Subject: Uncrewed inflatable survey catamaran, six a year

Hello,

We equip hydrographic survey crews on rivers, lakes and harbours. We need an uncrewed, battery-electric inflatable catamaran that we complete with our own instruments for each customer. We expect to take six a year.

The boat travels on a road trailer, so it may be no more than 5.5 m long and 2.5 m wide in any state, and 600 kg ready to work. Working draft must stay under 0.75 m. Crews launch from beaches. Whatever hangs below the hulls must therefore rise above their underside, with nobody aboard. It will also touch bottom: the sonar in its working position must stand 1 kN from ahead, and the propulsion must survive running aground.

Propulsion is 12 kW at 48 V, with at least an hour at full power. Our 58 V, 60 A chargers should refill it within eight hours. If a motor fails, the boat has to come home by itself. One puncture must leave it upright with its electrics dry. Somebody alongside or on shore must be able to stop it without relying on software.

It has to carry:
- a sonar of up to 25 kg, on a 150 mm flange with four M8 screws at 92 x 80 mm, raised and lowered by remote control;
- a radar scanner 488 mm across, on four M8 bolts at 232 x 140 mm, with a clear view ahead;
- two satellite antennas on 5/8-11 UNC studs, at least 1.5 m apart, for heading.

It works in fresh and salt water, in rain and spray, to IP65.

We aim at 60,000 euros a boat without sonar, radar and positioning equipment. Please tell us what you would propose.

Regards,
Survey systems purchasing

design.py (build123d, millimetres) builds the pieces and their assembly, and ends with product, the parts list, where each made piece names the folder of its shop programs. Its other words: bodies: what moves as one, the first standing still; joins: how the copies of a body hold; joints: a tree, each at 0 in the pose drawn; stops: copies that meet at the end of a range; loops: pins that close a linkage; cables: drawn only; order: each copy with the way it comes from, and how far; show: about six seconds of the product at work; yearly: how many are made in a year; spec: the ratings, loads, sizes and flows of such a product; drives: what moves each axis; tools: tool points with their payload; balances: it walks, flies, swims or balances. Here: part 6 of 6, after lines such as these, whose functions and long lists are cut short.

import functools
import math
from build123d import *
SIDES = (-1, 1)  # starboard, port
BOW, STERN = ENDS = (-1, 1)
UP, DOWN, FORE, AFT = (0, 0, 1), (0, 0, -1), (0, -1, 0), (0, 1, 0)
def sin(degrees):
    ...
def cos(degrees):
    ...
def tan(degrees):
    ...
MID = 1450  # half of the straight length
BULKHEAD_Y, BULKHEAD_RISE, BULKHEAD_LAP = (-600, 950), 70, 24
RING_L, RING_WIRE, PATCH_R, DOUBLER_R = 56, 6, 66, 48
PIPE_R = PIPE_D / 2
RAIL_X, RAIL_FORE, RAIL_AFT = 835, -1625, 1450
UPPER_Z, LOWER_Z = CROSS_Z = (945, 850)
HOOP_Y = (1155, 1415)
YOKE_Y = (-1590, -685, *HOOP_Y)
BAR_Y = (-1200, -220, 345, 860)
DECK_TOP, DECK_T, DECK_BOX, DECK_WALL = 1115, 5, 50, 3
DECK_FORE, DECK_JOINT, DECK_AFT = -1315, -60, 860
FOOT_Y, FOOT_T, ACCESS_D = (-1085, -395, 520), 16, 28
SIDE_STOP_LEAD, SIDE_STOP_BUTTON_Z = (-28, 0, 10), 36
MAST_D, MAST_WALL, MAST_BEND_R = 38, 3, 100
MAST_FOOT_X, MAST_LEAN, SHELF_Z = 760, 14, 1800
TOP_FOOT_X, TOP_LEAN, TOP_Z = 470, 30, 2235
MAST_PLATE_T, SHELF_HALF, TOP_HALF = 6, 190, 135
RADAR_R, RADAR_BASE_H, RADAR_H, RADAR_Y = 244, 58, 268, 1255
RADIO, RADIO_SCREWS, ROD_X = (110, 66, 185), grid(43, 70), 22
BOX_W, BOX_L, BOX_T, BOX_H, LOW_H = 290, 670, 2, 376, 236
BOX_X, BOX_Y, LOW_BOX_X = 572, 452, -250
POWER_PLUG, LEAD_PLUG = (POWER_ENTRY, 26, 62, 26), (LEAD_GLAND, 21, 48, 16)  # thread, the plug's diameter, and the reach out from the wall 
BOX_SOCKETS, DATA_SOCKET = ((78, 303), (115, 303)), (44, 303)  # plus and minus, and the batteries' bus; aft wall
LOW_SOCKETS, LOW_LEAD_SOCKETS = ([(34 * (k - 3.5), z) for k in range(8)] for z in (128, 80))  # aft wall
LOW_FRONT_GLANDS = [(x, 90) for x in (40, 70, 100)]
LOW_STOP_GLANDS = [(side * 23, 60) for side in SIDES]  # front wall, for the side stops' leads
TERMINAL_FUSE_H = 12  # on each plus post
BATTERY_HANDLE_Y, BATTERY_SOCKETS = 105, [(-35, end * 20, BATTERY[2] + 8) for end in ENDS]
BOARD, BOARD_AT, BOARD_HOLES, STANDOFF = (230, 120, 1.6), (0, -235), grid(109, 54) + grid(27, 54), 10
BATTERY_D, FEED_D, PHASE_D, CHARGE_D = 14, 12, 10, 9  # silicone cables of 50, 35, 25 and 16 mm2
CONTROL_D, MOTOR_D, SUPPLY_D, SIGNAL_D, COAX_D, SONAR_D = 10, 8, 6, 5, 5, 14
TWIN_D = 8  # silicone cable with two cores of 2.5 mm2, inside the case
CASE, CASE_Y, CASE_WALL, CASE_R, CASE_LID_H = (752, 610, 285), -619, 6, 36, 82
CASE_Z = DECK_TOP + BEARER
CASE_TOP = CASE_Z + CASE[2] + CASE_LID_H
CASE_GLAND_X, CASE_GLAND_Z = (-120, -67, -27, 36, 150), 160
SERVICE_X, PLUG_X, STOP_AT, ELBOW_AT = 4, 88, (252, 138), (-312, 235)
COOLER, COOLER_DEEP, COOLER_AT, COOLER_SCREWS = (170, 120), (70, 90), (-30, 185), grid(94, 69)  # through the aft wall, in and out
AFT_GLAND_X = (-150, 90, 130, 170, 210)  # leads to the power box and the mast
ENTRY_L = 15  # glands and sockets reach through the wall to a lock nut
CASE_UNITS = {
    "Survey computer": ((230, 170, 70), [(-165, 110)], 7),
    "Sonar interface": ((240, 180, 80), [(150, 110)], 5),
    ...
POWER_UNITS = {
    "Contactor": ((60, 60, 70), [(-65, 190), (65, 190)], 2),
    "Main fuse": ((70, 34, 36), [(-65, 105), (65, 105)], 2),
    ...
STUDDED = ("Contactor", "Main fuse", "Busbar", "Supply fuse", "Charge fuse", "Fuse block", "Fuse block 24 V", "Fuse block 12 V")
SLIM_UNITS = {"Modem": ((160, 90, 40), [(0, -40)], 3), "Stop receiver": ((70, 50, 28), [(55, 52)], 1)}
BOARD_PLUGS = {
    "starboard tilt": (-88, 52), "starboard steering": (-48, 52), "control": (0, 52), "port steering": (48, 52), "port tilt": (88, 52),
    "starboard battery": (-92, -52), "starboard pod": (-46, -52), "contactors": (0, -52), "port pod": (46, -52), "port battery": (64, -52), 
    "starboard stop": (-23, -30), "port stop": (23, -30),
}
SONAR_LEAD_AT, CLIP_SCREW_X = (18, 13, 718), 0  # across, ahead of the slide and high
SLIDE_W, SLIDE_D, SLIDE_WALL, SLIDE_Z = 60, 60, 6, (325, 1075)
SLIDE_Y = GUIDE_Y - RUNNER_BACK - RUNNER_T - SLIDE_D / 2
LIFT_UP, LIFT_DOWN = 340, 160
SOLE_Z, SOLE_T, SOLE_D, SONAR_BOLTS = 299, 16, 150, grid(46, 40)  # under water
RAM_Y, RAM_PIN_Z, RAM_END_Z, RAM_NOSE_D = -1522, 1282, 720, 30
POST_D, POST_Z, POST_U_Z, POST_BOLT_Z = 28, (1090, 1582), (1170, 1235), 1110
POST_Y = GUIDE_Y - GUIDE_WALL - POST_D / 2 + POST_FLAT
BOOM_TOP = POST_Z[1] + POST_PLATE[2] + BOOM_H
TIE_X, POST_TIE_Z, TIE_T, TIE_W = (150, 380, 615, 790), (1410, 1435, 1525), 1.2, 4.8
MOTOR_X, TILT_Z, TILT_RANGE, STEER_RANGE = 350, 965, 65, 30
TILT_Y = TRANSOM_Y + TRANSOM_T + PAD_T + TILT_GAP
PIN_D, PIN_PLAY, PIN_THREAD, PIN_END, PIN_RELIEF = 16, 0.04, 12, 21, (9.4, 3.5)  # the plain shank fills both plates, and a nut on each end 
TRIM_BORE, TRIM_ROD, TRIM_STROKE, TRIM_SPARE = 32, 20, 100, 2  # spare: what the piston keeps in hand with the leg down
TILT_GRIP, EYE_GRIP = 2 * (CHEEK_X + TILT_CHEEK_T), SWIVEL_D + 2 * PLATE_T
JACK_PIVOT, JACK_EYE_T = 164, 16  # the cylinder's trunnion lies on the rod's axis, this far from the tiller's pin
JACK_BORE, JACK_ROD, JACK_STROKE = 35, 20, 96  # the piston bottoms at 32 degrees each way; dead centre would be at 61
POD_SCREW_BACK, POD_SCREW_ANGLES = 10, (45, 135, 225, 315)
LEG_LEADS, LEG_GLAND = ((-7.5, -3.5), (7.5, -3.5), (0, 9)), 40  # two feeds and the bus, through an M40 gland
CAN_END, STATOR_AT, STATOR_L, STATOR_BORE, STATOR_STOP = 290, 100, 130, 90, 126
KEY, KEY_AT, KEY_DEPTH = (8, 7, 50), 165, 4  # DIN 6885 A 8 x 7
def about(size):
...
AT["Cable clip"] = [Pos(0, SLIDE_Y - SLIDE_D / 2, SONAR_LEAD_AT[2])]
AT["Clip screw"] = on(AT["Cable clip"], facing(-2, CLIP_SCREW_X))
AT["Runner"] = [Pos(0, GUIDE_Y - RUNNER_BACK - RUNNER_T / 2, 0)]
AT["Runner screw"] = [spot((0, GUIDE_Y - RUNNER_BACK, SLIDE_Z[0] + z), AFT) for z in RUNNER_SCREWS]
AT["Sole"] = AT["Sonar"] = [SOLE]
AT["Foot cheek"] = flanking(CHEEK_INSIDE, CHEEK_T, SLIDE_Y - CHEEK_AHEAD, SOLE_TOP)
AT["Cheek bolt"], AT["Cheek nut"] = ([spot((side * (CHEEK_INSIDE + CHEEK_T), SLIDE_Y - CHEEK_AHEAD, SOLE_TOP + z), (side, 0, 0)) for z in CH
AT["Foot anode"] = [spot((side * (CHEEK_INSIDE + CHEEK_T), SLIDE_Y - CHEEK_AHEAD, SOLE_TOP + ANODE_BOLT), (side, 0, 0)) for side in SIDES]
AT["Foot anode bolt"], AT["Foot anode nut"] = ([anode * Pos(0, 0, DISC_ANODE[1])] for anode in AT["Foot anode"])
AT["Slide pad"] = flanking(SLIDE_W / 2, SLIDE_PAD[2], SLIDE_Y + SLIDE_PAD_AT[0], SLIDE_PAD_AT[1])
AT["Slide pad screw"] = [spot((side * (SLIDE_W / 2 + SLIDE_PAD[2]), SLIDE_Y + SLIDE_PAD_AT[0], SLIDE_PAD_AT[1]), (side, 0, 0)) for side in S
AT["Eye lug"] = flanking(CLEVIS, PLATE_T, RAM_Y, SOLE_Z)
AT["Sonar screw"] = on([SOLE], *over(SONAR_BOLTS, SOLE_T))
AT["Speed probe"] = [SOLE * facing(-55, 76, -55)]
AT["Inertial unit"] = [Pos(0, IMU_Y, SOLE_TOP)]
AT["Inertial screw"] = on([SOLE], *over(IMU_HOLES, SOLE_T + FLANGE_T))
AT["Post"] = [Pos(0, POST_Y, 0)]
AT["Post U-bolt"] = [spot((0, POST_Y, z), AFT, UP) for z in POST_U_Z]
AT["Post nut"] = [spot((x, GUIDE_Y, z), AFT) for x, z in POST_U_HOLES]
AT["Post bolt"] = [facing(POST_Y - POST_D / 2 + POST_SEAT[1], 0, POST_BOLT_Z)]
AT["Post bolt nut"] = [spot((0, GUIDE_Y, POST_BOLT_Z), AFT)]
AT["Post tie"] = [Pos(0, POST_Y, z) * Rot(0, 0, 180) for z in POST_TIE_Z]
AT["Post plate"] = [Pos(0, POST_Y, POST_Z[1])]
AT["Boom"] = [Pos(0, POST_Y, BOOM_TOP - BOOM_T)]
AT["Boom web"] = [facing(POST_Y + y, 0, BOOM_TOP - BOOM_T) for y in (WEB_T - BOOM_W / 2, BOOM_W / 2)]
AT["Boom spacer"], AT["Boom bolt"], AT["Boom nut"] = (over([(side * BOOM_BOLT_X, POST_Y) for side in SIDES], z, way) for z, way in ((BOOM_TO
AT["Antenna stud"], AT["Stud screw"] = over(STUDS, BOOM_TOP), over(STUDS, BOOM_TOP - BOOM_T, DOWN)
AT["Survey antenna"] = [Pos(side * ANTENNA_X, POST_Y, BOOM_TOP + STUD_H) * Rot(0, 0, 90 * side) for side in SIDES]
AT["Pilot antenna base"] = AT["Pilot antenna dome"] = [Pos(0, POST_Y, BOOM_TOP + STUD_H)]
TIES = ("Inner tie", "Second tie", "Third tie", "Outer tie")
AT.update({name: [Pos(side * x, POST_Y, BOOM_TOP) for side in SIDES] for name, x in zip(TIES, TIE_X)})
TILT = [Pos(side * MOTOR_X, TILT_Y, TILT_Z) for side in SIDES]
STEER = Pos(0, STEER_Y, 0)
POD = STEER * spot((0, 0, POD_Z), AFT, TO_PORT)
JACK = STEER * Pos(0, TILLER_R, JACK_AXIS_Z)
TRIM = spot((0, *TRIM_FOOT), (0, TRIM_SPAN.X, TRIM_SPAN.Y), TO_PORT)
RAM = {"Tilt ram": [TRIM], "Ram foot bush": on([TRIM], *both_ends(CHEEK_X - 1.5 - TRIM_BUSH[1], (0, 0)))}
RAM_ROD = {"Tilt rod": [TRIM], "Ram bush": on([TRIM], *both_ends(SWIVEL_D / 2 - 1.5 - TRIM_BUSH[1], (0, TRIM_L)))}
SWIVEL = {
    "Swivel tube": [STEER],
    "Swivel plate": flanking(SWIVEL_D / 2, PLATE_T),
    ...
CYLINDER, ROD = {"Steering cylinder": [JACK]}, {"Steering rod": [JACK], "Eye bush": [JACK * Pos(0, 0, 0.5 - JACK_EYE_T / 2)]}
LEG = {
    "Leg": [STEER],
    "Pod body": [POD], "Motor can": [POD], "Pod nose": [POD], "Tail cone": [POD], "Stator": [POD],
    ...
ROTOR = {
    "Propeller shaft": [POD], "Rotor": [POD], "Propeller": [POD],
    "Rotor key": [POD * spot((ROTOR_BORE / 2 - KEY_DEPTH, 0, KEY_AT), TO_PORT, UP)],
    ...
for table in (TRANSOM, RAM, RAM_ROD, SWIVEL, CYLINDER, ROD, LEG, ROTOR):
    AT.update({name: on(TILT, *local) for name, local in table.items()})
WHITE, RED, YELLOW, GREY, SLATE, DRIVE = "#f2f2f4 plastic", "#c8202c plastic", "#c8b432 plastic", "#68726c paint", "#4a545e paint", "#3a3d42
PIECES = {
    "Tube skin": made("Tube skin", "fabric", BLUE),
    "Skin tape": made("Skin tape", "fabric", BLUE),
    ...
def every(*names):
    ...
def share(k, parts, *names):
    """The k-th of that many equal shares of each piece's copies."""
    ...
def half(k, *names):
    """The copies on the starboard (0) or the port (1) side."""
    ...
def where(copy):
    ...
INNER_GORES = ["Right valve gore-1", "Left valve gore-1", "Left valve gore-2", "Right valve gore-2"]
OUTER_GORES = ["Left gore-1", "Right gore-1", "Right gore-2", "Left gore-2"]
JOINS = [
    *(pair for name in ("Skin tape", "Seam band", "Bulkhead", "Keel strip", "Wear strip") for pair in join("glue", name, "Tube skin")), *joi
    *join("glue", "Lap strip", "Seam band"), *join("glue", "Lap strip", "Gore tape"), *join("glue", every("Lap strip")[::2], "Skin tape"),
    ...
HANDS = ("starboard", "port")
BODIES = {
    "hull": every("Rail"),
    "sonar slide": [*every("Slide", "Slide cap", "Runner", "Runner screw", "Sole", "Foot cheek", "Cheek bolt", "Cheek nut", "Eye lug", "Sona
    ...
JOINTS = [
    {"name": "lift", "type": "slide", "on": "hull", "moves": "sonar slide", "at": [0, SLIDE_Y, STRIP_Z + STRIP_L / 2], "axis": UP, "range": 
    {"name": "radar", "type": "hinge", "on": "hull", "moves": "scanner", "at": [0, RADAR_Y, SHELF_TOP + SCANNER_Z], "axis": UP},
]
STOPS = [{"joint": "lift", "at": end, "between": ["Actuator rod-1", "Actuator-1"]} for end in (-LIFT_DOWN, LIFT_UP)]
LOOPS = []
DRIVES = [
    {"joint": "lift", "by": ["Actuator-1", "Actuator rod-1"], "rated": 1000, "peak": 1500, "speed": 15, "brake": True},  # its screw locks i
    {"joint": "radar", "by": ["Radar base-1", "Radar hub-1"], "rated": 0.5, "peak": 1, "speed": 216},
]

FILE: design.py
for k, (hand, tilt) in enumerate(zip(HANDS, TILT)):
    n, ram, ram_rod, swivel, cylinder, rod, leg, rotor = k + 1, *(f"{hand} {name}" for name in ("ram", "ram rod", "swivel", "cylinder", "rod", "leg", "rotor"))
    for body, table in ((ram, RAM), (ram_rod, RAM_ROD), (swivel, SWIVEL), (cylinder, CYLINDER), (rod, ROD), (leg, LEG), (rotor, ROTOR)):
        BODIES[body] = half(k, *table)
    trim, trunnion = Plane(tilt * TRIM), (tilt * JACK * Pos(JACK_PIVOT, 0, 0)).position
    JOINTS += [
        {"name": f"{hand} tilt", "type": "hinge", "on": "hull", "moves": swivel, "at": tilt.position, "axis": TO_PORT, "range": [0, TILT_RANGE]},
        {"name": f"{hand} ram swing", "type": "hinge", "on": "hull", "moves": ram, "at": trim.origin, "axis": TO_PORT},
        {"name": f"{hand} ram stroke", "type": "slide", "on": ram, "moves": ram_rod, "at": trim.offset(TRIM_L / 2).origin, "axis": trim.z_dir, "range": [-TRIM_SPARE, TRIM_STROKE - TRIM_SPARE]},
        {"name": f"{hand} steering", "type": "hinge", "on": swivel, "moves": leg, "at": (tilt * STEER).position, "axis": UP, "range": [-STEER_RANGE, STEER_RANGE]},
        {"name": f"{hand} cylinder swing", "type": "hinge", "on": swivel, "moves": cylinder, "at": trunnion, "axis": UP},
        {"name": f"{hand} cylinder stroke", "type": "slide", "on": cylinder, "moves": rod, "at": trunnion, "axis": TO_PORT, "range": list(about(JACK_STROKE))},
        {"name": f"{hand} propeller", "type": "hinge", "on": leg, "moves": rotor, "at": (tilt * POD * Pos(0, 0, KEY_AT)).position, "axis": AFT},
    ]
    LOOPS += [{"between": [ram_rod, swivel], "at": trim.offset(TRIM_L).origin, "axis": TO_PORT}, {"between": [rod, leg], "at": (tilt * JACK).position, "axis": UP}]
    STOPS += [{"joint": f"{hand} tilt", "at": end, "between": [f"Swivel plate-{2 * n}", f"Thrust pad-{n}"]} for end in (0, TILT_RANGE)]
    DRIVES += [
        # The ram's arm is 81 with the leg down and 69 with it raised, so its 6 kN give 410 N m; raising the leg takes 240.
        # Astern at the motor's peak of 60 N m, 1570 N of thrust make 1207 N m, less 90 of weight: 13.8 kN on the lock valves, under the relief's 16.
        # A strike opens the relief at 1300 N m, which is 1.4 kN at the skeg, and the leg kicks up; the leg's tube would yield at 2.1 kN.
        # At relief the tilt bushes bear 16 MPa, the ram's 20, and the swivel plates 68 under the eye pin, which doesn't turn in them.
        {"joint": f"{hand} tilt", "by": [f"Tilt ram-{n}", f"Tilt rod-{n}"], "rated": 410, "peak": 510, "speed": 7, "brake": True},
        # The tiller's arm is 73 at the least, so the piston's 648 mm2 give 150 N m at 32 bar and 300 at 64. Its lock valves hold it.
        # Each leg has its own pump and sensor, and the drive board keeps the two parallel.
        {"joint": f"{hand} steering", "by": [f"Steering cylinder-{n}", f"Steering rod-{n}"], "rated": 150, "peak": 300, "speed": 10, "brake": True},
        # At 1300 rpm and 5 knots the propeller takes 44 N m; from rest that torque gives 1150 N of thrust.
        {"joint": f"{hand} propeller", "by": [f"Stator-{n}", f"Rotor-{n}"], "rated": 44, "peak": 60, "speed": 7800},
    ]


# ---------------------------------------------------------------- Order of assembly


def put(copies, way=None, travel=60):
    copies = every(copies) if isinstance(copies, str) else copies
    return [{"put": copies, **({"from": list(way), "travel": travel} if way else {})}]


def drive(copies, travel=40, back=False):
    """Puts each copy in along its own z; those that share a direction go in one step."""
    ways = {}
    for copy in every(copies) if isinstance(copies, str) else copies:
        ways.setdefault(tuple(round(-v if back else v, 6) + 0 for v in where(copy).z_dir), []).append(copy)
    return [step for way, some in ways.items() for step in put(some, way, travel)]


def lead_in(copies, *moves):
    """Puts copies in by several straight moves, given from their place outward."""
    return [{"put": copies, "path": [list(move) for move in moves]}]


def laid(copies, how):
    return [{"put": copies, "in_place": how}]


def aside(name, steps, way, travel):
    """Builds a group on the bench, then puts it in."""
    return [{"group": name, "steps": steps}, *put([f"@{name}"], way, travel)]


def tube_steps(k):
    side, steps = SIDES[k], [*put(half(k, "Tube skin")), *put(half(k, "Skin tape"), AFT, 2 * MID)]
    for e, end in enumerate(ENDS):
        n = 2 * k + e
        cone = [*put(share(n, 4, "Gore tape")), *put([INNER_GORES[n]], (-side, 0, 0)), *put([OUTER_GORES[n]], (side, 0, 0))]
        steps += [*put(share(n, 4, "Bulkhead"), (0, end, 0), MID - abs(BULKHEAD_Y[e]) + 120), *put(share(n, 4, "Seam band"), (0, end, 0), 80),
                  *put(share(n, 4, "Lap strip"), (0, end, 0), 100), *aside(f"cone {n + 1}", cone, (0, end, 0), 100),
                  *put(share(n, 4, "Nose chafer"), (0, end * 0.5, -0.87), 300), *put(share(n, 4, "Wear end"), UP), *drive(share(n, 4, "Tip cap"), 80)]
    steps += [*put(half(k, "Keel strip"), DOWN, 100), *put(half(k, "Wear strip"), UP), *drive(half(k, "Valve", "Carry handle"), 60)]
    for patch, ring in zip(half(k, "Ring patch", "Tow patch"), half(k, "D-ring", "Tow eye")):
        steps += put([patch, ring], where(patch).z_dir)
    return aside(f"{HANDS[k]} tube", steps, (side * 0.3, 0, -0.95), 700)


def yoke_steps(k):
    left, right = share(k, len(YOKE_Y), "Yoke arm")
    return [*put([left]), *put(share(k, len(YOKE_Y), "Upper cross tube", "Lower cross tube"), TO_PORT, 100), *put([right], TO_PORT, 100)]


def tee_steps(tees, screws):
    return [*(step for copy in tees for step in put([copy], -where(copy).x_dir, 70)), *drive(screws)]


def frame_steps():
    """Yokes, bars and deck feet slide on from the stern, the foremost first."""
    stations = [(y, f"yoke {k + 1}", yoke_steps(k) + tee_steps(*(share(k, 4, name) for name in ("Yoke tee", "Yoke screw")))) for k, y in enumerate(YOKE_Y[:2])]
    stations += [(y, f"bar {k + 1}", put([f"Cross bar-{k + 1}"]) + tee_steps(*(share(k, 4, name) for name in ("Bar tee", "Bar screw")))) for k, y in enumerate(BAR_Y)]
    mast = [*put(["Lower hoop-1"]), *put(["Upper hoop-1"], UP), *put(every("Rung", "Gusset"), AFT),
            *aside("aft hoop", put(["Lower hoop-2"]) + put(["Upper hoop-2"], UP), AFT, 100), *put(every("Shelf", "Top plate"), UP, 100), *put("Radio post", UP),
            *aside("yoke 3", yoke_steps(2), DOWN, 100), *aside("yoke 4", yoke_steps(3), DOWN, 100), *tee_steps(half(1, "Yoke tee"), half(1, "Yoke screw"))]
    stations += [(HOOP_Y[0], "mast", mast), *((y, None, share(k, len(FOOT_Y), "Deck foot")) for k, y in enumerate(FOOT_Y))]
    steps = put("Rail")
    for y, name, content in sorted(stations, key=lambda station: station[0]):
        steps += aside(name, content, AFT, RAIL_AFT - y + 60) if name else put(content, AFT, RAIL_AFT - y + 60)
    return steps + drive("Rail plug") + drive("Post plug")


def deck_steps():
    deck = [*put(["Deck side-1"]), *put(every("Deck front", "Deck back", "Deck beam"), TO_PORT), *put(["Deck side-2"], TO_PORT), *put(every("Front plate", "Aft plate"), UP), *put("Deck lug", DOWN),
            *drive("Access collar"), *drive("Deck eye"), *drive("Deck eye nut"),
            *put(every("Side stop", "Side stop button"), UP), *drive("Side stop screw")]
    return [*drive("Foot screw"), *aside("deck", deck, UP, 100), *drive("Deck screw", 70)]


def mast_steps():
    radar = [*put(every("Radar base", "Radar hub")), *put("Radar array", UP), *drive("Array screw", 130), *put("Radar dome", UP, 240), *drive("Dome screw", 70)]
    radio = [*put("Radio plate"), *drive("Radio"), *drive("Radio screw"), *put("Rod antenna", UP)]
    camera = [*put("Camera bracket"), *put(every("Camera", "Camera window"), FORE), *drive("Camera screw")]
    return [*put("Grommet", UP, 20), *aside("radar", radar, FORE, 450), *drive("Radar bolt"), *drive("Air probe"), *aside("radio", radio, AFT, 60), *drive("Radio U-bolt", 80, True), *drive("Radio nut", 20),
            *aside("camera", camera, UP, 60), *drive("Bracket screw"), *laid(every("Mast tie", "Leg tie"), "tied")]


def outboard_steps(k):
    def mine(*names):
        return half(k, *names)

    def pinned(pin, washers, nuts):
        return [*drive(pin, TILT_GRIP + 2 * PIN_END), *drive(washers, 25), *drive(nuts, 25)]

    hand = HANDS[k]
    tilt_pin, foot_pin = ([share(2 * k + n, 4, name) for name in ("Tilt pin", "Pin washer", "Pin nut")] for n in (0, 1))
    rings, bearings, seals = mine("O-ring"), list(zip(mine("Bearing inner ring"), mine("Bearing outer ring"))), mine("Shaft seal")
    rotor = [*put(mine("Propeller shaft")), *drive(mine("Rotor key"), 20), *put(mine("Rotor"), FORE, 200), *put(list(bearings[0]), FORE, 30),
             *put(mine("Bearing shim"), AFT, 220), *put(list(bearings[1]), AFT, 220)]
    can = [*put(mine("Motor can")), *put(mine("Stator"), FORE, 230)]
    tail = [*put(mine("Tail cone")), *put(seals[:1], AFT, 30), *put(seals[1:], AFT, 30), *laid(rings[2:], "opened")]
    pod_screws, per_joint = mine("Pod screw"), len(POD_SCREW_ANGLES)
    skeg = [*put(mine("Skeg foot")), *put(mine("Skeg"), DOWN), *drive(mine("Skeg anode")), *drive(mine("Anode bolt"), 50), *drive(mine("Anode nut"))]
    # The stator's leads and the feeds are drawn forward through the body before the controller goes on over them; the nose comes last.
    leg = [*put(mine("Pod body")), *laid(rings[:2], "opened"), *aside(f"{hand} can", can, AFT, 60), *aside(f"{hand} rotor", rotor, AFT, 260), *aside(f"{hand} tail", tail, AFT, 220),
           *drive(pod_screws[per_joint:]), *put(mine("Flange O-ring"), UP), *aside(f"{hand} leg tube", put(mine("Leg flange")) + put(mine("Leg"), UP), UP, 60), *drive(mine("Flange bolt")),
           *aside(f"{hand} skeg", skeg, DOWN, 60), *drive(mine("Skeg bolt"), 26),
           *drive(mine("Motor controller")), *drive(mine("Controller screw")), *put(mine("Pod nose"), FORE, 100), *drive(pod_screws[:per_joint]),
           *drive(mine("Drive pin"), 50), *put(mine("Propeller"), AFT, 120), *put(mine("Propeller washer"), AFT), *put(mine("Propeller nut"), AFT), *put(mine("Anode"), AFT),
           *put(mine("Fairing"), UP, 830), *put(mine("Leg collar"), UP, 290)]
    plates = mine("Swivel plate")
    swivel = [*put(plates[:1]), *put(mine("Swivel tube", "Tilt spacer"), TO_PORT), *put(plates[1:], TO_PORT), *put(mine("Cylinder shelf"), UP), *drive(mine("Swivel bush"), 60, True),
              *drive(mine("Tilt bush")), *aside(f"{hand} leg", leg, DOWN, 280),
              *put(mine("Tiller"), UP), *drive(mine("Tiller screw", "Tiller set screw")), *put(mine("Leg cap"), UP), *drive(mine("Leg gland")),
              *put(mine("Steering foot", "Steering cylinder", "Steering rod"), UP), *drive(mine("Steering screw")), *put(mine("Eye bush"), UP), *drive(mine("Tiller pin"))]
    braces = mine("Thrust brace")
    girder = [*put(braces[:1]), *put(mine("Brace web"), TO_PORT), *put(braces[1:], TO_PORT)]
    transom = [*put(mine("Transom plate")), *put(mine("Tilt cheek"), AFT), *aside(f"{hand} girder", girder, FORE, 60), *put(mine("Thrust pad"), AFT, 150), *drive(mine("Pad washer")), *drive(mine("Pad screw")),
               *aside(f"{hand} tilt ram", put(mine("Tilt ram", "Tilt rod")) + drive(mine("Ram bush", "Ram foot bush"), 30), Plane(TRIM).y_dir, 240), *pinned(*foot_pin)]
    brace_bolts = [step for side, bolt in zip(SIDES, mine("Brace bolt"))
                   for step in lead_in([bolt], (40 * side, 0, 0), (0, 0, -150), (-250 * SIDES[k], 0, 0), (0, 0, -400))]
    return [{"group": f"{hand} transom", "steps": transom}, *lead_in([f"@{hand} transom"], (0, 35, 0), (0, 0, -400)),
            *lead_in(mine("Transom U-bolt"), (0, -100, 0), (0, 0, 400)), *drive(mine("Transom nut"), 20), *brace_bolts, *drive(mine("Brace nut"), 25),
            *aside(f"{hand} outboard", swivel, AFT, 400), *pinned(*tilt_pin), *pinned(mine("Eye pin"), mine("Eye washer"), mine("Eye nut"))]


def pole_steps():
    guide = [*put("Guide"), *put(every("Pole plate", "Lug plate"), AFT), *put("Actuator lug", AFT), *put("Guide strip", FORE), *drive("Strip screw"), *drive("Strip washer", 14), *drive("Strip nut", 14),
             *drive("Earth bolt"), *drive("Earth nut")]
    foot = [*put("Sole"), *put("Foot cheek", UP), *put("Eye lug", DOWN), *put("Sonar", DOWN), *drive("Sonar screw"), *drive("Speed probe"), *put("Inertial unit", UP), *drive("Inertial screw")]
    slide = [*put("Slide"), *put("Slide cap", UP), *put("Runner", AFT), *drive("Runner screw"), *put("Cable clip", FORE), *drive("Clip screw"), *aside("sonar foot", foot, DOWN, 460), *drive("Cheek bolt", 100), *drive("Cheek nut"),
             *drive("Foot anode"), *drive("Foot anode bolt", 120), *drive("Foot anode nut")]
    boom = [*put("Boom"), *put("Boom web", DOWN), *put("Antenna stud", UP), *drive("Stud screw", 80), *put("Survey antenna", UP)]
    steps = [*aside("guide", guide, FORE, 200), *drive("Pole U-bolt", 80, True), *drive("Pole nut", 20)]
    for k, side in enumerate(SIDES):
        steps += aside(f"{HANDS[k]} stay", put(half(k, "Stay")) + put(half(k, "Stay pad"), AFT), (side, 0, 0), 60)
    return [*steps, *drive("Stay screw"), *drive("Stay nut", 15), *drive("Stay pad screw"), *drive("Stay pad nut", 60),
            *aside("post", put("Post") + put("Post plate", UP), FORE, 80), *drive("Post U-bolt", 60, True),
            *drive("Post nut", 20), *drive("Post bolt", 50), *lead_in(every("Post bolt nut"), (0, 20, 0), (250, 0, 0), (0, 0, 300)),
            *aside("slide", slide, DOWN, 380), *put(half(0, "Slide pad"), TO_STARBOARD), *put(half(1, "Slide pad"), TO_PORT), *drive("Slide pad screw"),
            *put(every("Actuator", "Actuator motor", "Actuator rod"), AFT, 110), *drive("Clevis bolt", 70), *drive("Clevis nut"),
            *put("Boom spacer", UP), *aside("boom", boom, UP, 80), *drive("Boom bolt", 90), *drive("Boom nut"),
            *put(every("Pilot antenna base", "Pilot antenna dome"), UP), *laid(every(*TIES, "Post tie"), "tied")]


def box_steps():
    def shell(k, tray, sides):
        return [*put(tray), *put(sides[:1], TO_STARBOARD), *put(sides[1:], TO_PORT), *drive(share(k, 3, "Latch nut"), 20, True), *drive(share(k, 3, "Grip")), *drive(share(k, 3, "Grip screw")),
                *drive(share(k, 3, "Breather")), *drive(share(k, 3, "Breather nut"), 20)]

    def lid(k):
        return aside(f"lid {k + 1}", put(share(k, 3, "Lid")) + put(share(k, 3, "Lid gasket"), DOWN, 70), UP, 70)

    steps, latches, screws = [], every("Toggle latch"), every("Latch screw")
    for k, hand in enumerate(HANDS):
        box = [*shell(k, half(k, "Battery tray"), half(k, "Battery box side")), *drive(half(k, "Isolator nut"), 20, True),
               *put(half(k, "Isolator", "Isolator dial", "Isolator knob"), FORE), *drive(half(k, "Isolator screw")),
               *drive(half(k, "Battery socket", "Battery plug", "Data socket", "Data plug")), *drive(half(k, "Battery socket nut", "Data socket nut"), 30)]
        steps += [*aside(f"{hand} battery box", box, UP, 60), *put(half(k, "Battery"), UP, 400),
                  *lead_in(half(k, "Battery bolt"), (0, 0, -40), (-400 * SIDES[k], 0, 0), (0, 0, -500)), *drive(half(k, "Terminal fuse")),
                  *lid(k), *drive(latches[2 * k:2 * k + 2]), *drive(share(k, 3, "Latch screw"))]
    panel_steps = [*put("Power panel"), *put(every(*POWER_UNITS, "Board post"), UP), *drive("Power screw"), *put("Drive board", UP), *drive("Board screw")]
    power = [*shell(2, every("Power tray"), every("Power box side", "Charge side")), *drive("Charge nut", 20, True), *drive("Drain valve"), *drive("Drain valve nut", 20),
             *aside("power panel", panel_steps, UP, 260), *drive(every("Power socket", "Power plug", "Lead socket", "Lead plug", "Lead gland")),
             *drive(every("Power socket nut", "Lead socket nut", "Lead gland nut"), 30), *drive("Charge socket", 50), *drive("Charge screw"),
             *drive("Latch keeper"), *drive(screws[-4:-2])]
    # The power box is wired and shut on the deck.
    return [*steps, *aside("power box", power, UP, 400), *drive("Power box bolt", 30),
            *lid(2), *drive(latches[-1:]), *drive(screws[-2:]), *lead_in(every("Top latch"), (-7, 0, 0), (0, 50, 0), (0, 0, 240))]


def case_steps():
    panel_steps = [*put("Case panel"), *put(every(*CASE_UNITS), UP), *drive("Unit screw")]
    return [*put("Bearer", UP), *put("Case base", UP), *aside("case panel", panel_steps, UP, 300), *drive("Case bolt", 100), *drive("Case nut", 25),
            *drive(every("Case gland", "Service socket", "Sonar plug", "Supply plug")), *drive(every("Case gland nut", "Socket nut"), 20),
            *drive("Heat exchanger", 90), *drive("Exchanger screw"), *drive("Exchanger nut", 20),
            *put(every("Stop switch", "Stop dial", "Stop knob"), FORE), *drive("Stop screw"), *drive("Stop nut", 20),
            *aside("case lid", [*put("Case lid"), *drive(["Hose end-2"]), *drive(["Hose nut-2"], 20)], UP, 60), *drive(every("Case clip", "Padlock guard")),
            *put("Slim case base", UP), *drive("Slim case screw"), *drive(["Hose end-1"]), *drive(["Hose nut-1"], 20), *put(every(*SLIM_UNITS), UP, 120), *drive("Modem screw"),
            *drive(every("Modem antenna", "Stop antenna")), *put("Slim case lid", UP), *drive("Slim case clip", 20), *laid(["Hose-1"], "threaded")]


ORDER = [*frame_steps(), *tube_steps(0), *tube_steps(1), *laid(every("Rail strap", "Lower strap", "Keel strap"), "tied"), *deck_steps(), *mast_steps(),
         *outboard_steps(0), *outboard_steps(1), *pole_steps(), *box_steps(), *case_steps()]


# ---------------------------------------------------------------- Cables

SHEATH, ORANGE, LIGHT = "black rubber", "#f0641e plastic", "#8c8e92 plastic"


def corner_of(corner):
    """A corner is a point on the hull, or a body and a point."""
    return (corner[0], Vector(corner[1])) if isinstance(corner, tuple) and isinstance(corner[0], str) else ("hull", Vector(corner))


def lead(d, finish, *corners, bend=60):
    """A cable along corners, which are rounded to that radius where there is room."""
    bodies, points = zip(*map(corner_of, corners))
    runs = [b - a for a, b in zip(points, points[1:])]
    ways = [run.normalized() for run in runs]
    turns = [0, *(tan(a.get_angle(b) / 2) for a, b in zip(ways, ways[1:])), 0]
    room = [run.length / max(a + b, 1e-6) for run, a, b in zip(runs, turns, turns[1:])]
    stations = [(bodies[0], points[0], ways[0])]
    for k in range(1, len(runs)):
        back = turns[k] * min(bend, room[k - 1], room[k])
        stations += [(bodies[k], points[k] - ways[k - 1] * back, ways[k - 1]), (bodies[k], points[k] + ways[k] * back, ways[k])]
    stations.append((bodies[-1], points[-1], ways[-1]))
    kept = [here for here, ahead in zip(stations, stations[1:]) if (ahead[1] - here[1]).length > 1] + stations[-1:]
    return {"d": d, "finish": finish, "through": [[body, [round(v, 2) for v in at], [round(v, 4) for v in way]] for body, at, way in kept]}


def beside(corners, off):
    """The corners of a strand that keeps its place in a bundle; off: that place at the start."""
    bodies, points = zip(*map(corner_of, corners))
    ways = [(b - a).normalized() for a, b in zip(points, points[1:])]
    off, strand = Vector(off), []
    for body, point, a, b in zip(bodies, points, ways[:1] + ways, ways + ways[-1:]):
        slip = off.dot(b) / (1 + a.dot(b))
        strand.append((body, point + off - a * slip))
        off -= (a + b) * slip
    return strand


def within(name, point, k=0):
    """A point of a piece's k-th copy, in the boat's frame."""
    return (AT[name][k] * Pos(point)).position


def terminal(name, number, k=0):
    size, _, count = {**CASE_UNITS, **POWER_UNITS, **SLIM_UNITS}[name]
    return within(name, unit_ports(size, count, name in STUDDED)[number], k)


def plug(name):
    return within("Drive board", (*BOARD_PLUGS[name], BOARD[2] + 11))


def above(point, z):
    return Vector(point.X, point.Y, z)


def drop(point, z):
    """The last two corners of a lead that comes down on a terminal from that height."""
    return above(point, z), point


def link(d, finish, a, b, rise=0):
    """An arch between two terminals."""
    top = max(a.Z, b.Z) + 4 * d + (b - a).length / 8 + rise
    return lead(d, finish, a, above(a, top), *drop(b, top), bend=8 * d)


def lug(point, d):
    """The end of a cable that lies flat on a stud."""
    return point + (0, 0, d / 2)


def in_box(u, v, z):
    """A point from the middle of the power box's floor."""
    return Vector(LOW_BOX_X + u, BOX_Y + v, DECK_TOP + z)


def in_line(sockets, k, n, *outs):
    """Points in line with the power box's n-th aft socket from that side, so far outside the wall."""
    u, z = sockets[n if k == 0 else -1 - n]
    return [in_box(u, BOX_L / 2 + v, z) for v in outs]


POWER_IN, LEAD_IN = (-48, -POWER_PLUG[3]), (-45, -LEAD_PLUG[3])  # the last two corners of a lead that ends behind a socket


def from_bar(d, finish, pole, stud, k, n):
    """From a busbar's stud up into line with a large socket, and to its terminal."""
    at, (lane, end) = terminal("Busbar", stud, pole), in_line(LOW_SOCKETS, k, n, *POWER_IN)
    return lead(d, finish, at, above(at, lane.Z), Vector(lane.X, at.Y + 90, lane.Z), end, bend=45)

def from_board(d, finish, name, k, n):
    """From one of the drive board's plugs along the box's side wall, to a small socket."""
    at, z = plug(f"{HANDS[k]} {name}"), (94, 106, 80, 64)[n]
    wall = in_box(SIDES[k] * (TRAY_W / 2 - 9), 240, z)
    return lead(d, finish, at, above(at, wall.Z), Vector(wall.X, at.Y + 20, wall.Z), wall, *in_line(LOW_LEAD_SOCKETS, k, n, *LEAD_IN), bend=5 * d)


def power_plug(k, n, out):
    return in_line(LOW_SOCKETS, k, n, POWER_PLUG[2], out)


def lead_plug(k, n, out):
    return in_line(LOW_LEAD_SOCKETS, k, n, LEAD_PLUG[2], out)


YOKE_TOP = UPPER_Z + PIPE_R + 12


def battery_leads(k):
    """Both modules in parallel, each through its fuse, then through the isolator, to the busbars; and the bus that tells their charge."""
    def boxed(u, v, z):
        return within("Battery tray", (u, v, z), k)

    def at_wall(socket, *outs):
        return [boxed(socket[0], BOX_L / 2 + v, socket[1]) for v in outs]

    plus, minus = ([lug(within(name, at, 2 * k + n), BATTERY_D) for n in (0, 1)] for name, at in (("Terminal fuse", (0, 0, TERMINAL_FUSE_H)), ("Battery", MINUS_POST)))
    stud = [within("Isolator", (pole * 13, 5, -36), k) for pole in SIDES]
    data = [within("Battery", at, 2 * k + n) for n in (0, 1) for at in BATTERY_SOCKETS]
    high, outs = BOX_SOCKETS[0][1] + 36, ((150, 115), (115, 150))[k]
    return [
        lead(BATTERY_D, ORANGE, *plus), lead(BATTERY_D, SHEATH, *minus), link(SIGNAL_D, LIGHT, *data[1:3], -20),
        lead(BATTERY_D, ORANGE, plus[0], *drop(stud[0], plus[0].Z), bend=45),
        lead(BATTERY_D, ORANGE, *at_wall(BOX_SOCKETS[0], *POWER_IN[::-1]), boxed(BOX_SOCKETS[0][0], 215, high), boxed(13, 60, high), *drop(stud[1], DECK_TOP + high), bend=45),
        lead(BATTERY_D, SHEATH, *at_wall(BOX_SOCKETS[1], *POWER_IN[::-1]), minus[1], bend=45),
        lead(SIGNAL_D, LIGHT, *at_wall(DATA_SOCKET, *LEAD_IN[::-1]), boxed(20, 250, high - 14), *drop(data[3], DECK_TOP + high - 14), bend=20),
        # Between the boxes each lead has a plug on both ends.
        *(lead(BATTERY_D, finish, *power_plug(k, n, outs[n]), *at_wall(BOX_SOCKETS[n], outs[n], POWER_PLUG[2]), bend=45) for n, finish in enumerate((ORANGE, SHEATH))),
        lead(SIGNAL_D, LIGHT, *lead_plug(k, 0, 85), *at_wall(DATA_SOCKET, 85, LEAD_PLUG[2]), bend=20),
        from_bar(BATTERY_D, ORANGE, 0, -k, k, 0), from_bar(BATTERY_D, SHEATH, 1, -k, k, 1), from_board(SIGNAL_D, LIGHT, "battery", k, 0),
    ]


def outboard_leads(k):
    """Fuse, contactor, feeds and bus down the leg, the phases in the pod, and the leads of steering and tilt."""
    leg, swivel, cylinder, ram = (f"{HANDS[k]} {name}" for name in ("leg", "swivel", "cylinder", "ram"))
    axis, arch, stud = within("Leg", (0, 0, 0), k), TILT_Z + 195, (1, 5)[k]

    def over_yoke(x):
        """From the loop that the tilt takes up, forward."""
        return [(swivel, (x, TILT_Y - 50, arch)), *((x, HOOP_Y[0] + y, YOKE_TOP) for y in (70, -50))]

    window = within("Motor controller", (0, FEED_WINDOW_Y, TERMINAL_H), k)
    route = [(leg, above(axis, window.Z)), (leg, above(axis, arch)), *over_yoke(axis.X)]
    plus, minus, bus = (beside([(leg, window), *route], (x, 0, -y))[::-1] for x, y in (LEG_LEADS[k], LEG_LEADS[1 - k], LEG_LEADS[2]))
    fuse_out, fuse_in, switch_in, switch_out = (lug(terminal(name, n, k), FEED_D) for name in ("Main fuse", "Contactor") for n in (k, 1 - k))
    helm, trim, trim_way = within("Steering cylinder", JACK_SOCKET, k), *(within("Tilt ram", (0, -TRIM_MOTOR[1] - TRIM_SOCKET - out, 0), k) for out in (0, 235))
    coil = within("Contactor", (0, -22, POWER_UNITS["Contactor"][0][2]), k) + (SIDES[k] * -18, 0, 0)
    coil_plug = plug("contactors") + (SIDES[k] * 5, 0, 0)
    return [
        lead(FEED_D, ORANGE, lug(terminal("Busbar", stud), FEED_D), fuse_in), lead(FEED_D, ORANGE, fuse_out, fuse_out + (0, 18, 0), switch_in - (0, 38, 0), switch_in, bend=38),
        lead(FEED_D, ORANGE, switch_out, switch_out + (0, 40, 0), *in_line(LOW_SOCKETS, k, 2, *POWER_IN), bend=40), from_bar(FEED_D, SHEATH, 1, stud, k, 3),
        from_board(SIGNAL_D, LIGHT, "pod", k, 1), from_board(MOTOR_D, SHEATH, "steering", k, 2), from_board(MOTOR_D, SHEATH, "tilt", k, 3),
        lead(FEED_D, ORANGE, *power_plug(k, 2, 200), *plus, bend=40), lead(FEED_D, SHEATH, *power_plug(k, 3, 200), *minus, bend=40),
        lead(SIGNAL_D, LIGHT, *lead_plug(k, 1, 250), *bus, bend=40),
        lead(MOTOR_D, SHEATH, *lead_plug(k, 2, 150), *over_yoke(helm.X)[::-1], (cylinder, above(helm, arch)), (cylinder, helm), bend=40),
        lead(MOTOR_D, SHEATH, *lead_plug(k, 3, 120), (axis.X - 28, trim_way.Y - 40, YOKE_TOP - 20), (ram, trim_way), (ram, trim), bend=40),
        lead(4, SHEATH, *drop(coil_plug, DECK_TOP + 180)[::-1], *drop(coil, DECK_TOP + 180), bend=30),
        *(lead(d, finish, *((leg, within("Pod body", (*at, z), k)) for z in (-BODY_END - TERMINAL_H, STATOR_AT - 20)))
          for at, d, finish in zip(LEAD_HOLES, (PHASE_D,) * 3 + (SIGNAL_D,), (ORANGE,) * 3 + (LIGHT,))),
    ]


def power_box_leads():
    """The charge socket, and the converter that feeds the drive board."""
    t, (socket_plus, socket_minus) = terminal, (within("Charge socket", (pole * 13, 0, -40)) for pole in SIDES)
    return [
        link(CHARGE_D, ORANGE, t("Busbar", 4), t("Charge fuse", 0), -12), lead(CHARGE_D, ORANGE, socket_plus, *drop(t("Charge fuse", 1), socket_plus.Z)),
        lead(CHARGE_D, SHEATH, socket_minus, socket_minus - (20, 0, 0), *drop(t("Busbar", 4, 1), socket_minus.Z), bend=35),
        link(SUPPLY_D, ORANGE, t("Busbar", 3), t("Supply fuse", 0, 1)), link(SUPPLY_D, ORANGE, t("Supply fuse", 1, 1), t("Drive converter", 0)),
        link(SUPPLY_D, SHEATH, t("Busbar", 3, 1), t("Drive converter", 1), 20), link(CONTROL_D, RED, t("Drive converter", 2), plug("supply"), -14),
    ]


CASE_FORE, CASE_AFT, GLAND_Z = CASE_Y - CASE[1] / 2, CASE_Y + CASE[1] / 2, CASE_Z + CASE_GLAND_Z


def out_of_case(port, x, end, rise=0):
    """The corners from a socket to the outside of the gland at x, in the front or the aft wall."""
    wall = CASE_Y + end * CASE[1] / 2
    return [port, above(port, GLAND_Z + rise), *((x, wall + end * out, GLAND_Z) for out in (-55, -ENTRY_L, 25, 65))]


def case_supply():
    """The 48 V pair and the control cable between the power box and the case."""
    control, plus, minus = ([in_box(u, v - BOX_L / 2, z) for v in (40, -90)] for u, z in LOW_FRONT_GLANDS)
    boot, socket = (within("Supply plug", at) for at in ((0, -52, 50), (0, 0, -ENTRY_L)))
    route = [boot, above(boot, 1270), (-345, -170, 1290), (-430, -50, 1260), (-440, -190, DECK_TOP + 30), (-300, -60, DECK_TOP + 12)]
    back, live = (beside(route, (way * 3.2, 0, 0))[::-1] for way in SIDES)
    coil = [(-385 - 2.5 * n, -215 + 95 * sin(90 * n + 45), 1232 + 112 * cos(90 * n + 45)) for n in range(13)]
    return [
        link(SUPPLY_D, ORANGE, terminal("Busbar", 2), terminal("Supply fuse", 1), -8),
        lead(SUPPLY_D, ORANGE, *drop(terminal("Supply fuse", 0), DECK_TOP + 140)[::-1], plus[0] + (0, 45, 50), *plus, *live, bend=40),
        lead(SUPPLY_D, SHEATH, *drop(terminal("Busbar", 2, 1), DECK_TOP + 155)[::-1], minus[0] + (0, 45, 65), *minus, *back, bend=40),
        lead(10, ORANGE, socket, socket - (0, 90, 0), *drop(terminal("Fuse block", 0), socket.Z)),
        lead(CONTROL_D, SHEATH, *out_of_case(terminal("Terminal block", 0), AFT_GLAND_X[0], STERN), (-300, -170, GLAND_Z), *coil, (-330, -30, 1260), *control[::-1],
             *drop(plug("control"), control[0].Z)),
    ]


def side_stop_lead(k):
    """From the deck's edge to the drive board; the port one crosses over the mast's leads."""
    side, (u, z), lie = SIDES[k], LOW_STOP_GLANDS[k], DECK_TOP + 3
    start, gland, end = within("Side stop", SIDE_STOP_LEAD, k), in_box(u, -BOX_L / 2, z), plug(f"{HANDS[k]} stop")
    crossing = [(x, start.Y, lie + rise) for x, rise in ((370, 0), (340, 14), (285, 14), (255, 0))] if side > 0 else []
    return lead(SIGNAL_D, SHEATH, start, (start.X - 60 * side, start.Y, lie), *crossing, (gland.X + 130 * side, start.Y, lie),
                (gland.X, start.Y, gland.Z), *drop(end, gland.Z), bend=25)


def case_wires():
    t, cooler = terminal, within("Heat exchanger", (-COOLER[0] / 2 + 12, COOLER[1] / 2, 12 - COOLER_DEEP[0]))
    heavy = feed, sonar = t("Fuse block 24 V", 5), t("Sonar interface", 4)
    pairs = [
        (ORANGE, t("Fuse block", 1), t("Converter 24 V", 0)), (ORANGE, t("Fuse block", 2), t("Converter 12 V", 0)),
        (RED, t("Converter 24 V", 1), feed), (YELLOW, t("Converter 12 V", 1), t("Fuse block 12 V", 3)),
        *((RED, t("Fuse block 24 V", n), end) for n, end in enumerate((cooler, t("Network switch", 9), t("Survey computer", 6), sonar, t("Terminal block", 5)))),
        *((YELLOW, t("Fuse block 12 V", n), end) for n, end in enumerate((t("Satellite receiver", 2), t("Fan", 0), t("Autopilot", 5)))),
        *((LIGHT, t("Network switch", n), end) for n, end in ((0, t("Satellite receiver", 4)), (1, t("Survey computer", 3)), (7, t("Sonar interface", 0)), (8, t("Autopilot", 0)))),
        (LIGHT, t("Satellite receiver", 3), t("Sonar interface", 1)), (LIGHT, t("Autopilot", 1), t("Terminal block", 2)), (LIGHT, t("Autopilot", 4), t("Leak sensor", 0)),
    ]
    stop, service = [within("Stop switch", (pole * 13, 0, -40)) for pole in SIDES], within("Service socket", (0, 0, -ENTRY_L))
    # The leads of the modem and the stop receiver go round by the hinges, so that the lid can open.
    hose = [HOSE_START + (140, 0, 56), HOSE_START + (85, 0, 0), HOSE_START + (40, 0, 0), *HOSE_CORNERS[1:],
            above(HOSE_FOOT, CASE_TOP - 105), (HOSE_FOOT.X, CASE_AFT - 100, CASE_TOP - 105), (HOSE_FOOT.X + 90, CASE_AFT - 100, CASE_TOP - 150)]
    conduit = [lead(d, finish, *drop(start, hose[0].Z + 2)[::-1], *beside(hose, (0, off, 0)), *drop(end, CASE_TOP - 150), bend=HOSE_R)
               for d, finish, off, start, end in ((7, LIGHT, -2.6, t("Modem", 1), t("Network switch", 2)), (SIGNAL_D, RED, 3.6, t("Stop receiver", 0), t("Terminal block", 6)))]
    return [*(link(TWIN_D if b in heavy else SIGNAL_D, finish, a, b, 6 * (n % 4)) for n, (finish, a, b) in enumerate(pairs)), *conduit,
            lead(SIGNAL_D, LIGHT, service, service + (0, 50, 0), *drop(t("Network switch", 3), service.Z), bend=25),
            *(lead(4, RED, at, at + (0, 25 + 20 * n, 0), *drop(t("Terminal block", 3 + n), at.Z), bend=20) for n, at in enumerate(stop))]


def antenna_lead(k):
    """Starboard, port and pilot antenna: slack beside the case, then along the stay, up the post and out along the boom."""
    port = (terminal("Satellite receiver", 0), terminal("Satellite receiver", 1), terminal("Autopilot", 2))[k]
    gland, lane, foot = CASE_GLAND_X[(0, 2, 3)[k]], 5.5 * k, DECK_TOP + SONAR_D + 4
    x, post_x, post_y = -415 - lane, -POST_D / 2 - 3, POST_Y + 5.5 * (1 - k)
    route = [
        *out_of_case(port, gland, BOW, (0, 70, 40)[k]), (-190, CASE_FORE - 70 - lane, 1215), (x, CASE_FORE - 110 - lane, 1140), (x, -900, 1290), (x, -720 - 4 * lane, 1420 - lane), (x, -560 - 6 * lane, 1290), (x - 20, -690 - 4 * lane, foot),
        (x - 30, -1075 - lane, foot), (-130 - lane, -1110 - lane, foot), (-58 - lane, DECK_FORE + 20, foot), (-58 - lane, -1410, 1108), (-58 - lane, -1545, 1150), (-58 - lane, post_y + 10, 1345),
        (post_x, post_y, 1385), (post_x, post_y, POST_TIE_Z[0] - 3), (post_x, post_y, 1545),
    ]
    if k == 2:
        socket = within("Pilot antenna base", (-40, 20, -4))
        return lead(COAX_D, SHEATH, *route, (socket.X, POST_Y + 36, 1575), (socket.X, POST_Y + 36, BOOM_TOP - 10), above(socket, BOOM_TOP + 15), socket, bend=90)
    side, lie, socket = SIDES[k], BOOM_TOP + 3, within("Survey antenna", (0, 56, 10), k)
    return lead(COAX_D, SHEATH, *route, (post_x + 6 * k, POST_Y + 44, 1578), (side * 70, POST_Y + 36, BOOM_TOP + 22), (side * 115, POST_Y - 12, lie), *((side * (TIE_X[-1] + out), POST_Y - 12, lie) for out in (4, 24)), socket, bend=90)


def pole_leads():
    slide, lie, front = "sonar slide", DECK_TOP + SONAR_D / 2 + 0.5, SLIDE_Y - SLIDE_D / 2 - SONAR_LEAD_AT[1]
    split_top, split_foot = (Vector(SONAR_LEAD_AT[0], front, z) for z in (700, 625))
    sonar, inertial = within("Sonar", (0, -69, -50)), within("Inertial unit", IMU_SOCKET)
    motor = [within("Actuator motor", (0, 0, z)) - (0, 0, 32) for z in (80, 60)]
    to_actuator = [
        [*out_of_case(terminal("Terminal block", 1), CASE_GLAND_X[1], BOW), (-60, CASE_FORE - 70, lie + 16), (-75, -1150, lie + 30)],
        [*out_of_case(terminal("Autopilot", 3), CASE_GLAND_X[4], BOW), (190, CASE_FORE - 90, 1250), (150, CASE_FORE - 110, lie), (-82, -1160, lie)],
    ]
    across, earth = CASE_FORE - 125, within("Earth bolt", (0, 0, -25))
    return [
        lead(10, SHEATH, *out_of_case(terminal("Sonar interface", 2), PLUG_X, BOW, 110)[:4]),
        lead(SONAR_D, "#3c3e42 plastic", within("Sonar plug", (0, 0, 48)), (PLUG_X, across, GLAND_Z), (70, across, 1190), (-60, across, lie), (-465, across, lie),
             (-465, -330, lie), (-440, -80, lie), (-560, -80, lie), (-482, -420, lie), (-482, -1110, lie), (-190, -1150, lie), (-165, DECK_FORE - 60, lie), (-125, -1400, 900), (-240, -1480, 770),
             (-220, front + 30, 790), (slide, above(split_top, 810)), (slide, split_top), bend=70),
        lead(24, SHEATH, (slide, split_top), (slide, split_foot)),
        lead(10, SHEATH, *((slide, at) for at in (split_foot + (5, 0, 0), (23, front, 480), (10, sonar.Y - 50, 380), (0, sonar.Y - 50, sonar.Z), sonar)), bend=45),
        lead(7, SHEATH, *((slide, at) for at in (split_foot - (6, 0, 0), (12, front, 470), (-70, front, 390), (-70, front + 50, inertial.Z), (-70, inertial.Y, inertial.Z), inertial)), bend=30),
        lead(4, SHEATH, earth, (earth.X, RAM_Y, earth.Z), (-22, RAM_Y, earth.Z), bend=30),
        *(lead(7, SHEATH, *start, (-90 + 8 * n, DECK_FORE + 10, lie + 4), (-90 + 8 * n, -1410, 1112), *drop(motor[n], 1130), bend=50) for n, start in enumerate(to_actuator)),
    ]


def mast_lead(k):
    """Radio, radar, camera and air probe, side by side up the port aft leg."""
    d, lane, x = (7, 8, 6, SIGNAL_D)[k], (7.6, 0, -7.6, -13.4)[k], AFT_GLAND_X[k + 1]
    port, tied = terminal("Network switch", 4 + k) if k < 3 else terminal("Autopilot", 6), lane + 2.4
    lie, off = DECK_TOP + 5, MAST_D / 2 + 4.5
    route = [*out_of_case(port, x, STERN), (x + 30, CASE_AFT + 130, lie), (300 + 9 * k, CASE_AFT + 300, lie), (300 + 9 * k, DECK_AFT + 180, lie),
             mast_leg(1120, off + 30, tied - 20), mast_leg(1210, off, tied), mast_leg(1705, off, tied)]
    if k == 3:
        probe = within("Air probe", (0, 0, 4)) + (6, 0, 0)
        return lead(d, SHEATH, *route, (520, HOOP_Y[1] - 36 + lane, SHELF_Z - 40), (460, HOOP_Y[1] - 36 + lane, SHELF_Z - 4), (SHELF_HALF, RADAR_Y, probe.Z), probe + (90, 0, 0), probe, bend=30)
    if k == 1:
        return lead(d, SHEATH, *route, (520, HOOP_Y[1] - 36, SHELF_Z - 40), (460, HOOP_Y[1] - 36, SHELF_Z - 12), (*RADAR_LEAD, SHELF_Z - 12),
                    within("Radar base", (RADAR_LEAD[0], RADAR_LEAD[1] - RADAR_Y, 19)), bend=30)
    route += [(520, HOOP_Y[1] - 36 + lane, SHELF_Z - 40), (425, HOOP_Y[1] - 36 + lane, SHELF_Z + 30), mast_leg(1915, off, tied), mast_leg(2150, off, tied), (130, TOP_LEAD[1] + 30 + lane, TOP_Z - 45)]
    hole = Vector(TOP_LEAD[0], TOP_LEAD[1] + lane / 2, TOP_Z - 45)
    if k == 0:
        socket = within("Radio", (-ROD_X, -RADIO[2] / 2 - 32, RADIO[1] - 20))
        return lead(d, SHEATH, *route, hole, above(hole, MAST_TOP + 60), (0, socket.Y, MAST_TOP + 12), *drop(socket, MAST_TOP + 12), bend=30)
    camera = within("Camera", (0, 0, 0))
    return lead(d, SHEATH, *route, hole, above(hole, camera.Z), camera + (0, 60, 0), camera)


def bow_lashings(k):
    """From the two bow rings along the front yoke's arm, and over it."""
    side, fore, aft = SIDES[k], YOKE_Y[0] - PIPE_R - 4, YOKE_Y[0] + PIPE_R + 4
    upper, lower = (within("D-ring", (0, RING_L, 5), k * len(RINGS) + n) for n in (0, 1))
    ends = ((upper, [(690, 982), (745, 990)], (765, 1030)), (lower, [(492, 800)], (462, 885)))
    return [lead(5, YELLOW, ring, *((side * x, fore, z) for x, z in run), *((side * over_x, y, over_z) for y in (fore, aft)), bend=24) for ring, run, (over_x, over_z) in ends]


# Rails
#   48 V, 360 A: four batteries, two to a box, each behind a 100 A terminal fuse, through each box's isolator to the busbars (50 mm2 pairs with 250 A plugs, 200 A each at most).
#   48 V, 130 A and at most 150 A to each motor: busbar, 160 A fuse, contactor, 250 A plugs, 35 mm2 pair down the leg to the controller in the pod.
#   58 V, 60 A from the shore charger: charge socket, 80 A fuse, busbars (16 mm2); a charge takes six hours, with the boxes shut.
#   48 V, 22 A to the drive converter, behind a 30 A fuse. It gives 24 V, 40 A to the drive board alone, so no motor dips the instruments' rail.
#     On the board each bridge has a 10 A fuse, for 12 A plugs and 1.5 mm2 cores. The standby feed keeps the controller and the stop loop up while a fuse blows.
#   48 V, 8 A to the case, behind a 30 A fuse: orange and black pair, angle plug, fuse block with 10 A for the 24 V converter and 5 A for the 12 V one.
#   24 V, 20 A, of which 11 are drawn: a fuse each for the heat exchanger (2 A), sonar interface (10 A), computer and switch (5 A), whose ports power radar, radio, camera and modem,
#     and one of 2 A for the stop receiver and the drive board's standby feed. The leads from the converter and to the sonar interface are 2.5 mm2.
#   12 V, 10 A: a 2 A fuse each for the satellite receiver, autopilot and fan.
#   The case sheds 22 W/K through its walls and the heat exchanger, so 165 W and the sun's 145 W warm it by 14 K.
#   Inside the case and from the drive converter, each supply lead has both poles in one sheath
# Drives and sensors
#   CAN joins the autopilot, the drive board, both motor controllers and the batteries, which tell their charge and warn before they cut out.
#   The coiled control cable has eight cores, from the terminal block to the drive board: two for the lift, two for the stop loop, the standby feed, and CAN with its ground.
#   Propeller motors: a controller each, with a leak probe, three phase leads and a Hall lead through the pod body.
#   The autopilot caps speed astern at 0.2 m/s over the ground, and thrust astern at 100 N a propeller unless the boat runs ahead at over 1 m/s.
#   Steering and tilt pumps, 5 A each: a MOSFET bridge each on the drive board, by a five-core lead that also brings back the unit's position sensor.
#   The position sensors have a 5 V regulator of their own and a resettable fuse each, and their inputs bear 24 V, so a wet lead costs only its own unit.
#   Lift actuator, 5 A: the fifth bridge, by the control cable and its own lead; its limit switches and Hall feedback go to the autopilot by a second lead.
#   The bridges ramp each motor and hold it to 10 A, and all of them together to 25 A.
#   Radar motor: its own driver, by the mast lead. Sonar, sound-speed probe and inertial unit: the sonar interface, by the cable from the red plug.
#   Antennas: two coaxial leads to the satellite receiver, one to the autopilot; the rods screw straight on the radio. Leak sensor and air probe: the autopilot.
#   Modem and stop receiver: a stub antenna each inside the slim case, whose plastic lets radio through, and a lead each through the conduit.
#   Stop loop: the stop switch, the two side stops, the stop receiver's relays and watchdog relay K2 in series feed both contactors' coils, relay K1 in the bridges' supply, and the bridges' gate drivers.
#   Any of them cuts thrust, steering, tilt and lift; only K2 needs a processor. The side stops join the loop on the drive board. Radar, radios and positioning stay on.
#   K2 holds only while the controller keeps pulsing its timer, which it does while the autopilot's heartbeat lasts; it reads the loop back on both sides of K2.
CABLES = [
    *battery_leads(0), *battery_leads(1), *outboard_leads(0), *outboard_leads(1), *power_box_leads(), *case_supply(), *case_wires(), *map(side_stop_lead, range(2)),
    *map(antenna_lead, range(3)), *pole_leads(), *map(mast_lead, range(4)), *bow_lashings(0), *bow_lashings(1),
]


def under_way(seconds, turns, lift=0, helm=0, tilt=0):
    outboards = {f"{hand} {name}": value for hand in HANDS for name, value in (("propeller", 360 * turns), ("steering", helm), ("tilt", tilt))}
    return {"move": {"radar": 120 * turns, "lift": lift, **outboards}, "seconds": seconds, "steady": True}


product = {
    "name": "Inflatable survey catamaran",
    "yearly": 6,
    "pieces": PIECES,
    "bodies": BODIES,
    "joins": JOINS,
    "joints": JOINTS,
    "stops": STOPS,
    "loops": LOOPS,
    "drives": DRIVES,
    "tools": [{"on": "Sole-1", "at": [0, SLIDE_Y, SOLE_Z], "payload_kg": 25}],
    "balances": True,  # it floats
    "cables": CABLES,
    "order": ORDER,
    "show": [
        under_way(1.3, 0, lift=LIFT_UP, tilt=TILT_RANGE),
        under_way(1.5, 4, lift=-LIFT_DOWN),
        under_way(1, 7, lift=-LIFT_DOWN, helm=STEER_RANGE),
        under_way(1.5, 10, lift=-LIFT_DOWN, helm=-STEER_RANGE),
        under_way(1, 12),
    ],
    "spec": {"size": [2200, 4800, None], "grams": 530000, "volts": 48, "watts": 12000, "ip": 65},
}
